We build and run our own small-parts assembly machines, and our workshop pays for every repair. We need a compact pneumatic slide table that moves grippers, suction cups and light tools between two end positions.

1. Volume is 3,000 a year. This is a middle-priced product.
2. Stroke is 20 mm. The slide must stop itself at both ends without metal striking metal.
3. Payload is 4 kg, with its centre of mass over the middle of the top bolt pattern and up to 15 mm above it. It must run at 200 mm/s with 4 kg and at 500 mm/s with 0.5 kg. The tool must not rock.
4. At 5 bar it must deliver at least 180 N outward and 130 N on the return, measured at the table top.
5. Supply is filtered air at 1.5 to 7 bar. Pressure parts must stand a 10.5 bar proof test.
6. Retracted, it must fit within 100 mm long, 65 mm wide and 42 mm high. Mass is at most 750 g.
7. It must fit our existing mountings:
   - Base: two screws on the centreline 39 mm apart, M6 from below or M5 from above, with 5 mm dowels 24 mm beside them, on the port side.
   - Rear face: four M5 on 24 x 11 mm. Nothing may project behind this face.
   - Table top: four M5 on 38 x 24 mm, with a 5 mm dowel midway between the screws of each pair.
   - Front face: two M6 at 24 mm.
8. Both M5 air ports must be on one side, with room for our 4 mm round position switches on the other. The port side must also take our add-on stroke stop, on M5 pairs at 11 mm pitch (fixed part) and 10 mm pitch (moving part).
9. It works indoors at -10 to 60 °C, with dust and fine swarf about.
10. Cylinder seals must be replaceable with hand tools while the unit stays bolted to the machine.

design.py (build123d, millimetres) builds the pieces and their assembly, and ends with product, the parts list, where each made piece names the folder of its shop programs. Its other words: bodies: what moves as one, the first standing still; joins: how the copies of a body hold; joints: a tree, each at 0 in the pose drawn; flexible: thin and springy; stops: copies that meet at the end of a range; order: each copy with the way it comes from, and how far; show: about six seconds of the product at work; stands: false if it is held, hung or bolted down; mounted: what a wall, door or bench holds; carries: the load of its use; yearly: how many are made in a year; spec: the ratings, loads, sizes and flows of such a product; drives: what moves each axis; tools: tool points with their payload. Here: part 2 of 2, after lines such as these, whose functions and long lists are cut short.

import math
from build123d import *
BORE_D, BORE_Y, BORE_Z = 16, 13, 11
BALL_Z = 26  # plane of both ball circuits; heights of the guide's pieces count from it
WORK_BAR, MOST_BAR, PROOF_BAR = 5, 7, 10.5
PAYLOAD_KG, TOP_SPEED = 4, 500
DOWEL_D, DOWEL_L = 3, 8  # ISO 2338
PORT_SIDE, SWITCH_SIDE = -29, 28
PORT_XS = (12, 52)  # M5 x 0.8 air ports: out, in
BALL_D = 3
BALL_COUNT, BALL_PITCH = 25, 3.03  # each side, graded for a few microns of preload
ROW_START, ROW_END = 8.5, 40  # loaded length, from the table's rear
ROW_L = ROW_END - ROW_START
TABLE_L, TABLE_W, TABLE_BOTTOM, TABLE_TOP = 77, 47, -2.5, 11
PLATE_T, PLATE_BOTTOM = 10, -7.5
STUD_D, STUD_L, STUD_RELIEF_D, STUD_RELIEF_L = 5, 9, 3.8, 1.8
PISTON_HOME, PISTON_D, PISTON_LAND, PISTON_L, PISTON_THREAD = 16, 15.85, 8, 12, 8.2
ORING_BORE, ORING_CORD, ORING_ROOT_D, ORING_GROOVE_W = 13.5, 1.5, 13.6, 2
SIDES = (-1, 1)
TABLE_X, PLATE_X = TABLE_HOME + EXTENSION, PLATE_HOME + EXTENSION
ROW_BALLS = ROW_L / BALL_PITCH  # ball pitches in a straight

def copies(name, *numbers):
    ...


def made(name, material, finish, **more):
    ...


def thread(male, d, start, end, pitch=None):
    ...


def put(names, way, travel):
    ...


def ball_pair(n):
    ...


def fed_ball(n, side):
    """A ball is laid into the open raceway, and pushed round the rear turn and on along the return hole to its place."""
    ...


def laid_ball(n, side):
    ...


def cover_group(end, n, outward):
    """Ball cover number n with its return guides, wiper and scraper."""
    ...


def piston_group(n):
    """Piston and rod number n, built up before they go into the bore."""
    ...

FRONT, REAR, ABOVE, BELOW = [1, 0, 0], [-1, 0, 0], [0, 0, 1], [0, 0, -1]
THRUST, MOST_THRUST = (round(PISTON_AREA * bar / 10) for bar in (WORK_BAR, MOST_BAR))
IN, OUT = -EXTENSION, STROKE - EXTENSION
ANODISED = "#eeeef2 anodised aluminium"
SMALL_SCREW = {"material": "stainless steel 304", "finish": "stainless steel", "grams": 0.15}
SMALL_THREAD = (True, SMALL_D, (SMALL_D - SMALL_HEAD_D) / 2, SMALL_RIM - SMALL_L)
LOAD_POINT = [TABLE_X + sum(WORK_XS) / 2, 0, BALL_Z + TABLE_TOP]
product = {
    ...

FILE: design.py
    "pieces": {
        **made("Body", "aluminium 6063-T6", ANODISED),
        **made("Rail", "stainless steel 420", "#dedad6 stainless steel"),
        **made("Table", "stainless steel 420", "#c4bfbd stainless steel"),
        **made("End plate", "aluminium 6061-T6", ANODISED),
        **made("Ball cover", "acetal (POM)", "black plastic"),
        **made("Return guide", "acetal (POM)", "black plastic"),
        **made("Wiper", "rubber NBR", "black rubber"),
        **made("Rear scraper", "stainless steel 304", "stainless steel"),
        **made("Front scraper", "stainless steel 304", "stainless steel"),
        **made("Rod", "stainless steel 303", "#a4a6b0 polished stainless steel", threads=thread(True, STUD_D, -STUD_RELIEF_L, -STUD_L)),
        **made("Piston", "aluminium 6061-T6", "aluminium", threads=thread(False, STUD_D, PISTON_L, PISTON_L - PISTON_THREAD)),
        **made("Magnet holder", "aluminium 6061-T6", "aluminium"),
        **made("Head cap", "aluminium 6061-T6", ANODISED),
        **made("Rod cover", "aluminium 6061-T6", ANODISED),
        **made("Seal support", "aluminium 6061-T6", ANODISED),
        **made("Floating collar", "stainless steel 303", "#6c6866 stainless steel"),
        **made("Floating washer", "stainless steel 303", "stainless steel"),
        **made("Rod bumper", "TPU", "amber plastic"),
        **made("End bumper", "TPU", "grey plastic"),
        "Ball": {"bought": f"BALL {BALL_D}", "material": "stainless steel 440C", "finish": "polished stainless steel"},
        "Magnet": {"bought": "ring magnet NdFeB 15 x 10 x 3, axial", "material": "neodymium", "finish": "nickel", "grams": 2.2},
        "O-ring": {"bought": f"ORING {ORING_BORE}x{ORING_CORD}", "material": "rubber NBR"},
        "Piston seal": {"bought": "pneumatic piston seal NBR 16 x 9 x 2.4", "material": "rubber NBR", "finish": "black rubber", "grams": 0.3},
        "Rod seal": {"bought": "U-cup lip seal NBR 8 x 12 x 3", "material": "rubber NBR", "finish": "black rubber", "grams": 0.2},
        "Circlip": {"bought": "internal circlip DIN 472 17 x 1", "material": "spring steel", "finish": "blackened steel", "grams": 0.7, "flexible": True},
        "Rail dowel": {"bought": f"ISO2338 {DOWEL_D}x{DOWEL_L}"},
        "Plate dowel": {"bought": f"ISO2338 {DOWEL_D}x{DOWEL_L}"},
        "Rail screw": {"bought": "ISO4762 M4x20"},
        "Plate screw": {"bought": "ISO4762 M4x12"},
        "Rod screw": {"bought": "ISO10642 M4x20"},
        "Tab screw": {"bought": "ISO7045 M2x4"},
        "Scraper screw": {"bought": "countersunk cross-recess screw ISO 7046 M2 x 5", **SMALL_SCREW, "threads": thread(*SMALL_THREAD)},
        "Rear cover screw": {"bought": "countersunk cross-recess screw for plastics 2 x 5", **SMALL_SCREW, "threads": thread(*SMALL_THREAD, -0.9)},
        "Front cover screw": {"bought": "countersunk cross-recess screw for plastics 2 x 5", **SMALL_SCREW, "threads": thread(*SMALL_THREAD, -0.9)},
    },
    "bodies": {
        "frame": ["Body-1", "Rail-1"],
        "carriage": ["Table-1", "End plate-1", "End bumper-1", "Rear scraper-1", "Front scraper-1", "Magnet-1",
                     *copies("Return guide", 1, 2, 3, 4), *[name for n in range(BALL_COUNT) for name in ball_pair(n)],
                     *[name for piece in ("Ball cover", "Wiper", "Scraper screw", "Rear cover screw", "Front cover screw", "Tab screw", "Plate dowel",
                                          "Plate screw", "Piston", "Piston seal", "Magnet holder", "Rod", "Rod bumper", "Floating collar",
                                          "Floating washer", "Rod screw") for name in copies(piece)]],
    },
    "joins": [
        *[[name, "Body-1", "press"] for name in copies("Rail dowel")],
        *[[name, "End plate-1", "press"] for name in copies("Plate dowel")],
        *[[name, f"Ball cover-{n}", "press"] for n in (1, 2) for name in copies("Return guide", 2 * n - 1, 2 * n)],
        ["End bumper-1", "End plate-1", "snap"],
    ],
    "joints": [{"name": "slide", "type": "slide", "on": "frame", "moves": "carriage", "at": [TABLE_X + ROW_START + ROW_L / 2, 0, BALL_Z],
                "axis": FRONT, "range": [IN, OUT]}],
    "stops": [{"joint": "slide", "at": IN, "between": ["End bumper-1", "Body-1"]},
              {"joint": "slide", "at": OUT, "between": ["Rod bumper-1", "Rod cover-1"]}],
    # Supply: filtered air, 1.5 to 7 bar, from the host's 5/2 valve; its dump valve is the stop circuit.
    # The rear M5 port feeds both head chambers and the front one both rod chambers. There are no electrics:
    # the magnet on the far piston trips the user's 24 V switches in the side slots.
    # The forces are the outward ones; the return gives three quarters of them
    "drives": [{"joint": "slide", "by": ["Body-1", "Piston-1"], "rated": THRUST, "peak": MOST_THRUST, "speed": TOP_SPEED, "brake": False}],
    "tools": [{"on": "Table-1", "at": LOAD_POINT, "payload_kg": PAYLOAD_KG}],
    "carries": [{"on": ["Table-1"], "newtons": 10 * PAYLOAD_KG}],
    "stands": False,
    "mounted": ["Body-1"],
    # Every metal thread takes thread locker, the seals and balls grease. The rod seals pass the spanner flats over a fitting sleeve.
    "order": [
        {"put": ["Body-1"]},
        # Cylinders
        *[step for n in (1, 2) for step in (
            {"group": f"head cap {n}", "steps": [{"put": [f"Head cap-{n}"]}, put([f"O-ring-{n}"], FRONT, 8)]},
            put([f"@head cap {n}"], REAR, 15),
            put([f"Circlip-{n}"], REAR, 8),
            piston_group(n),
            put([f"@piston {n}"], FRONT, 50),
            {"group": f"rod cover {n}", "steps": [{"put": [f"Rod cover-{n}"]}, put([f"O-ring-{n + 2}"], REAR, 12), put([f"Rod seal-{n}"], FRONT, 8)]},
            put([f"@rod cover {n}"], FRONT, 45),
            put([f"Seal support-{n}"], FRONT, 30),
            put([f"Circlip-{n + 2}"], FRONT, 30))],
        # Guide
        put(copies("Rail dowel"), ABOVE, 10),
        put(["Rail-1"], ABOVE, 10),
        put(copies("Rail screw", 1, 2, 3), BELOW, 30),
        # The table is loaded on the bench, upside down: grease holds the balls, and a dummy rail keeps them in until it is slid on
        cover_group("Rear", 1, REAR),
        cover_group("Front", 2, FRONT),
        {"group": "table", "steps": [
            {"put": ["Table-1"]},
            put(["@rear cover"], BELOW, 25), put(copies("Scraper screw"), REAR, 10),
            put(["@front cover"], BELOW, 12), put(copies("Tab screw"), BELOW, 15),
            *[fed_ball(n, s) for s in SIDES for n in range(BALL_COUNT) if n > ROW_BALLS],
            *[laid_ball(n, s) for s in SIDES for n in range(BALL_COUNT) if n <= ROW_BALLS]]},
        put(["@table"], FRONT, 60),
        # End plate and floating bushings, with the slide out so that a spanner holds each rod
        put(copies("Floating collar"), FRONT, 15),
        {"group": "end plate", "steps": [{"put": ["End plate-1"]}, put(["End bumper-1"], REAR, 8), put(copies("Plate dowel"), REAR, 10)]},
        put(["@end plate"], FRONT, 15),
        put(copies("Plate screw"), FRONT, 20),
        put(copies("Floating washer"), FRONT, 10),
        put(copies("Rod screw"), FRONT, 25),
    ],
    "show": [{"move": {"slide": IN}, "seconds": 1}, {"move": {"slide": OUT}, "seconds": 1.3}, {"move": {"slide": IN}, "seconds": 1.3},
             {"move": {"slide": OUT}, "seconds": 1.3}, {"move": {"slide": 0}, "seconds": 1}],
    "spec": {
        "size": [PLATE_X + PLATE_T, SWITCH_SIDE - PORT_SIDE, BALL_Z + TABLE_TOP],
        "grams": 670,
        "mates": [["Body-1", "M5"], ["Body-1", "M6"], ["Table-1", "M5"], ["End plate-1", "M6"]],
        "loads": [{"on": "Table-1", "newtons": 10 * PAYLOAD_KG, "way": BELOW, "at": LOAD_POINT}, {"joint": "slide", "newtons": MOST_THRUST},
                  {"on": "Table-1", "newtons": MOST_THRUST, "way": REAR, "at": LOAD_POINT}, {"in": "Body-1", "bar": PROOF_BAR}],
        "flows": [{"of": "air", "bar": MOST_BAR, "in": [x, PORT_SIDE + 1, BORE_Z], "out": [x, BORE_Y - BORE_D / 2 + 1, BORE_Z], "bore": 2.5} for x in PORT_XS],
    },
}
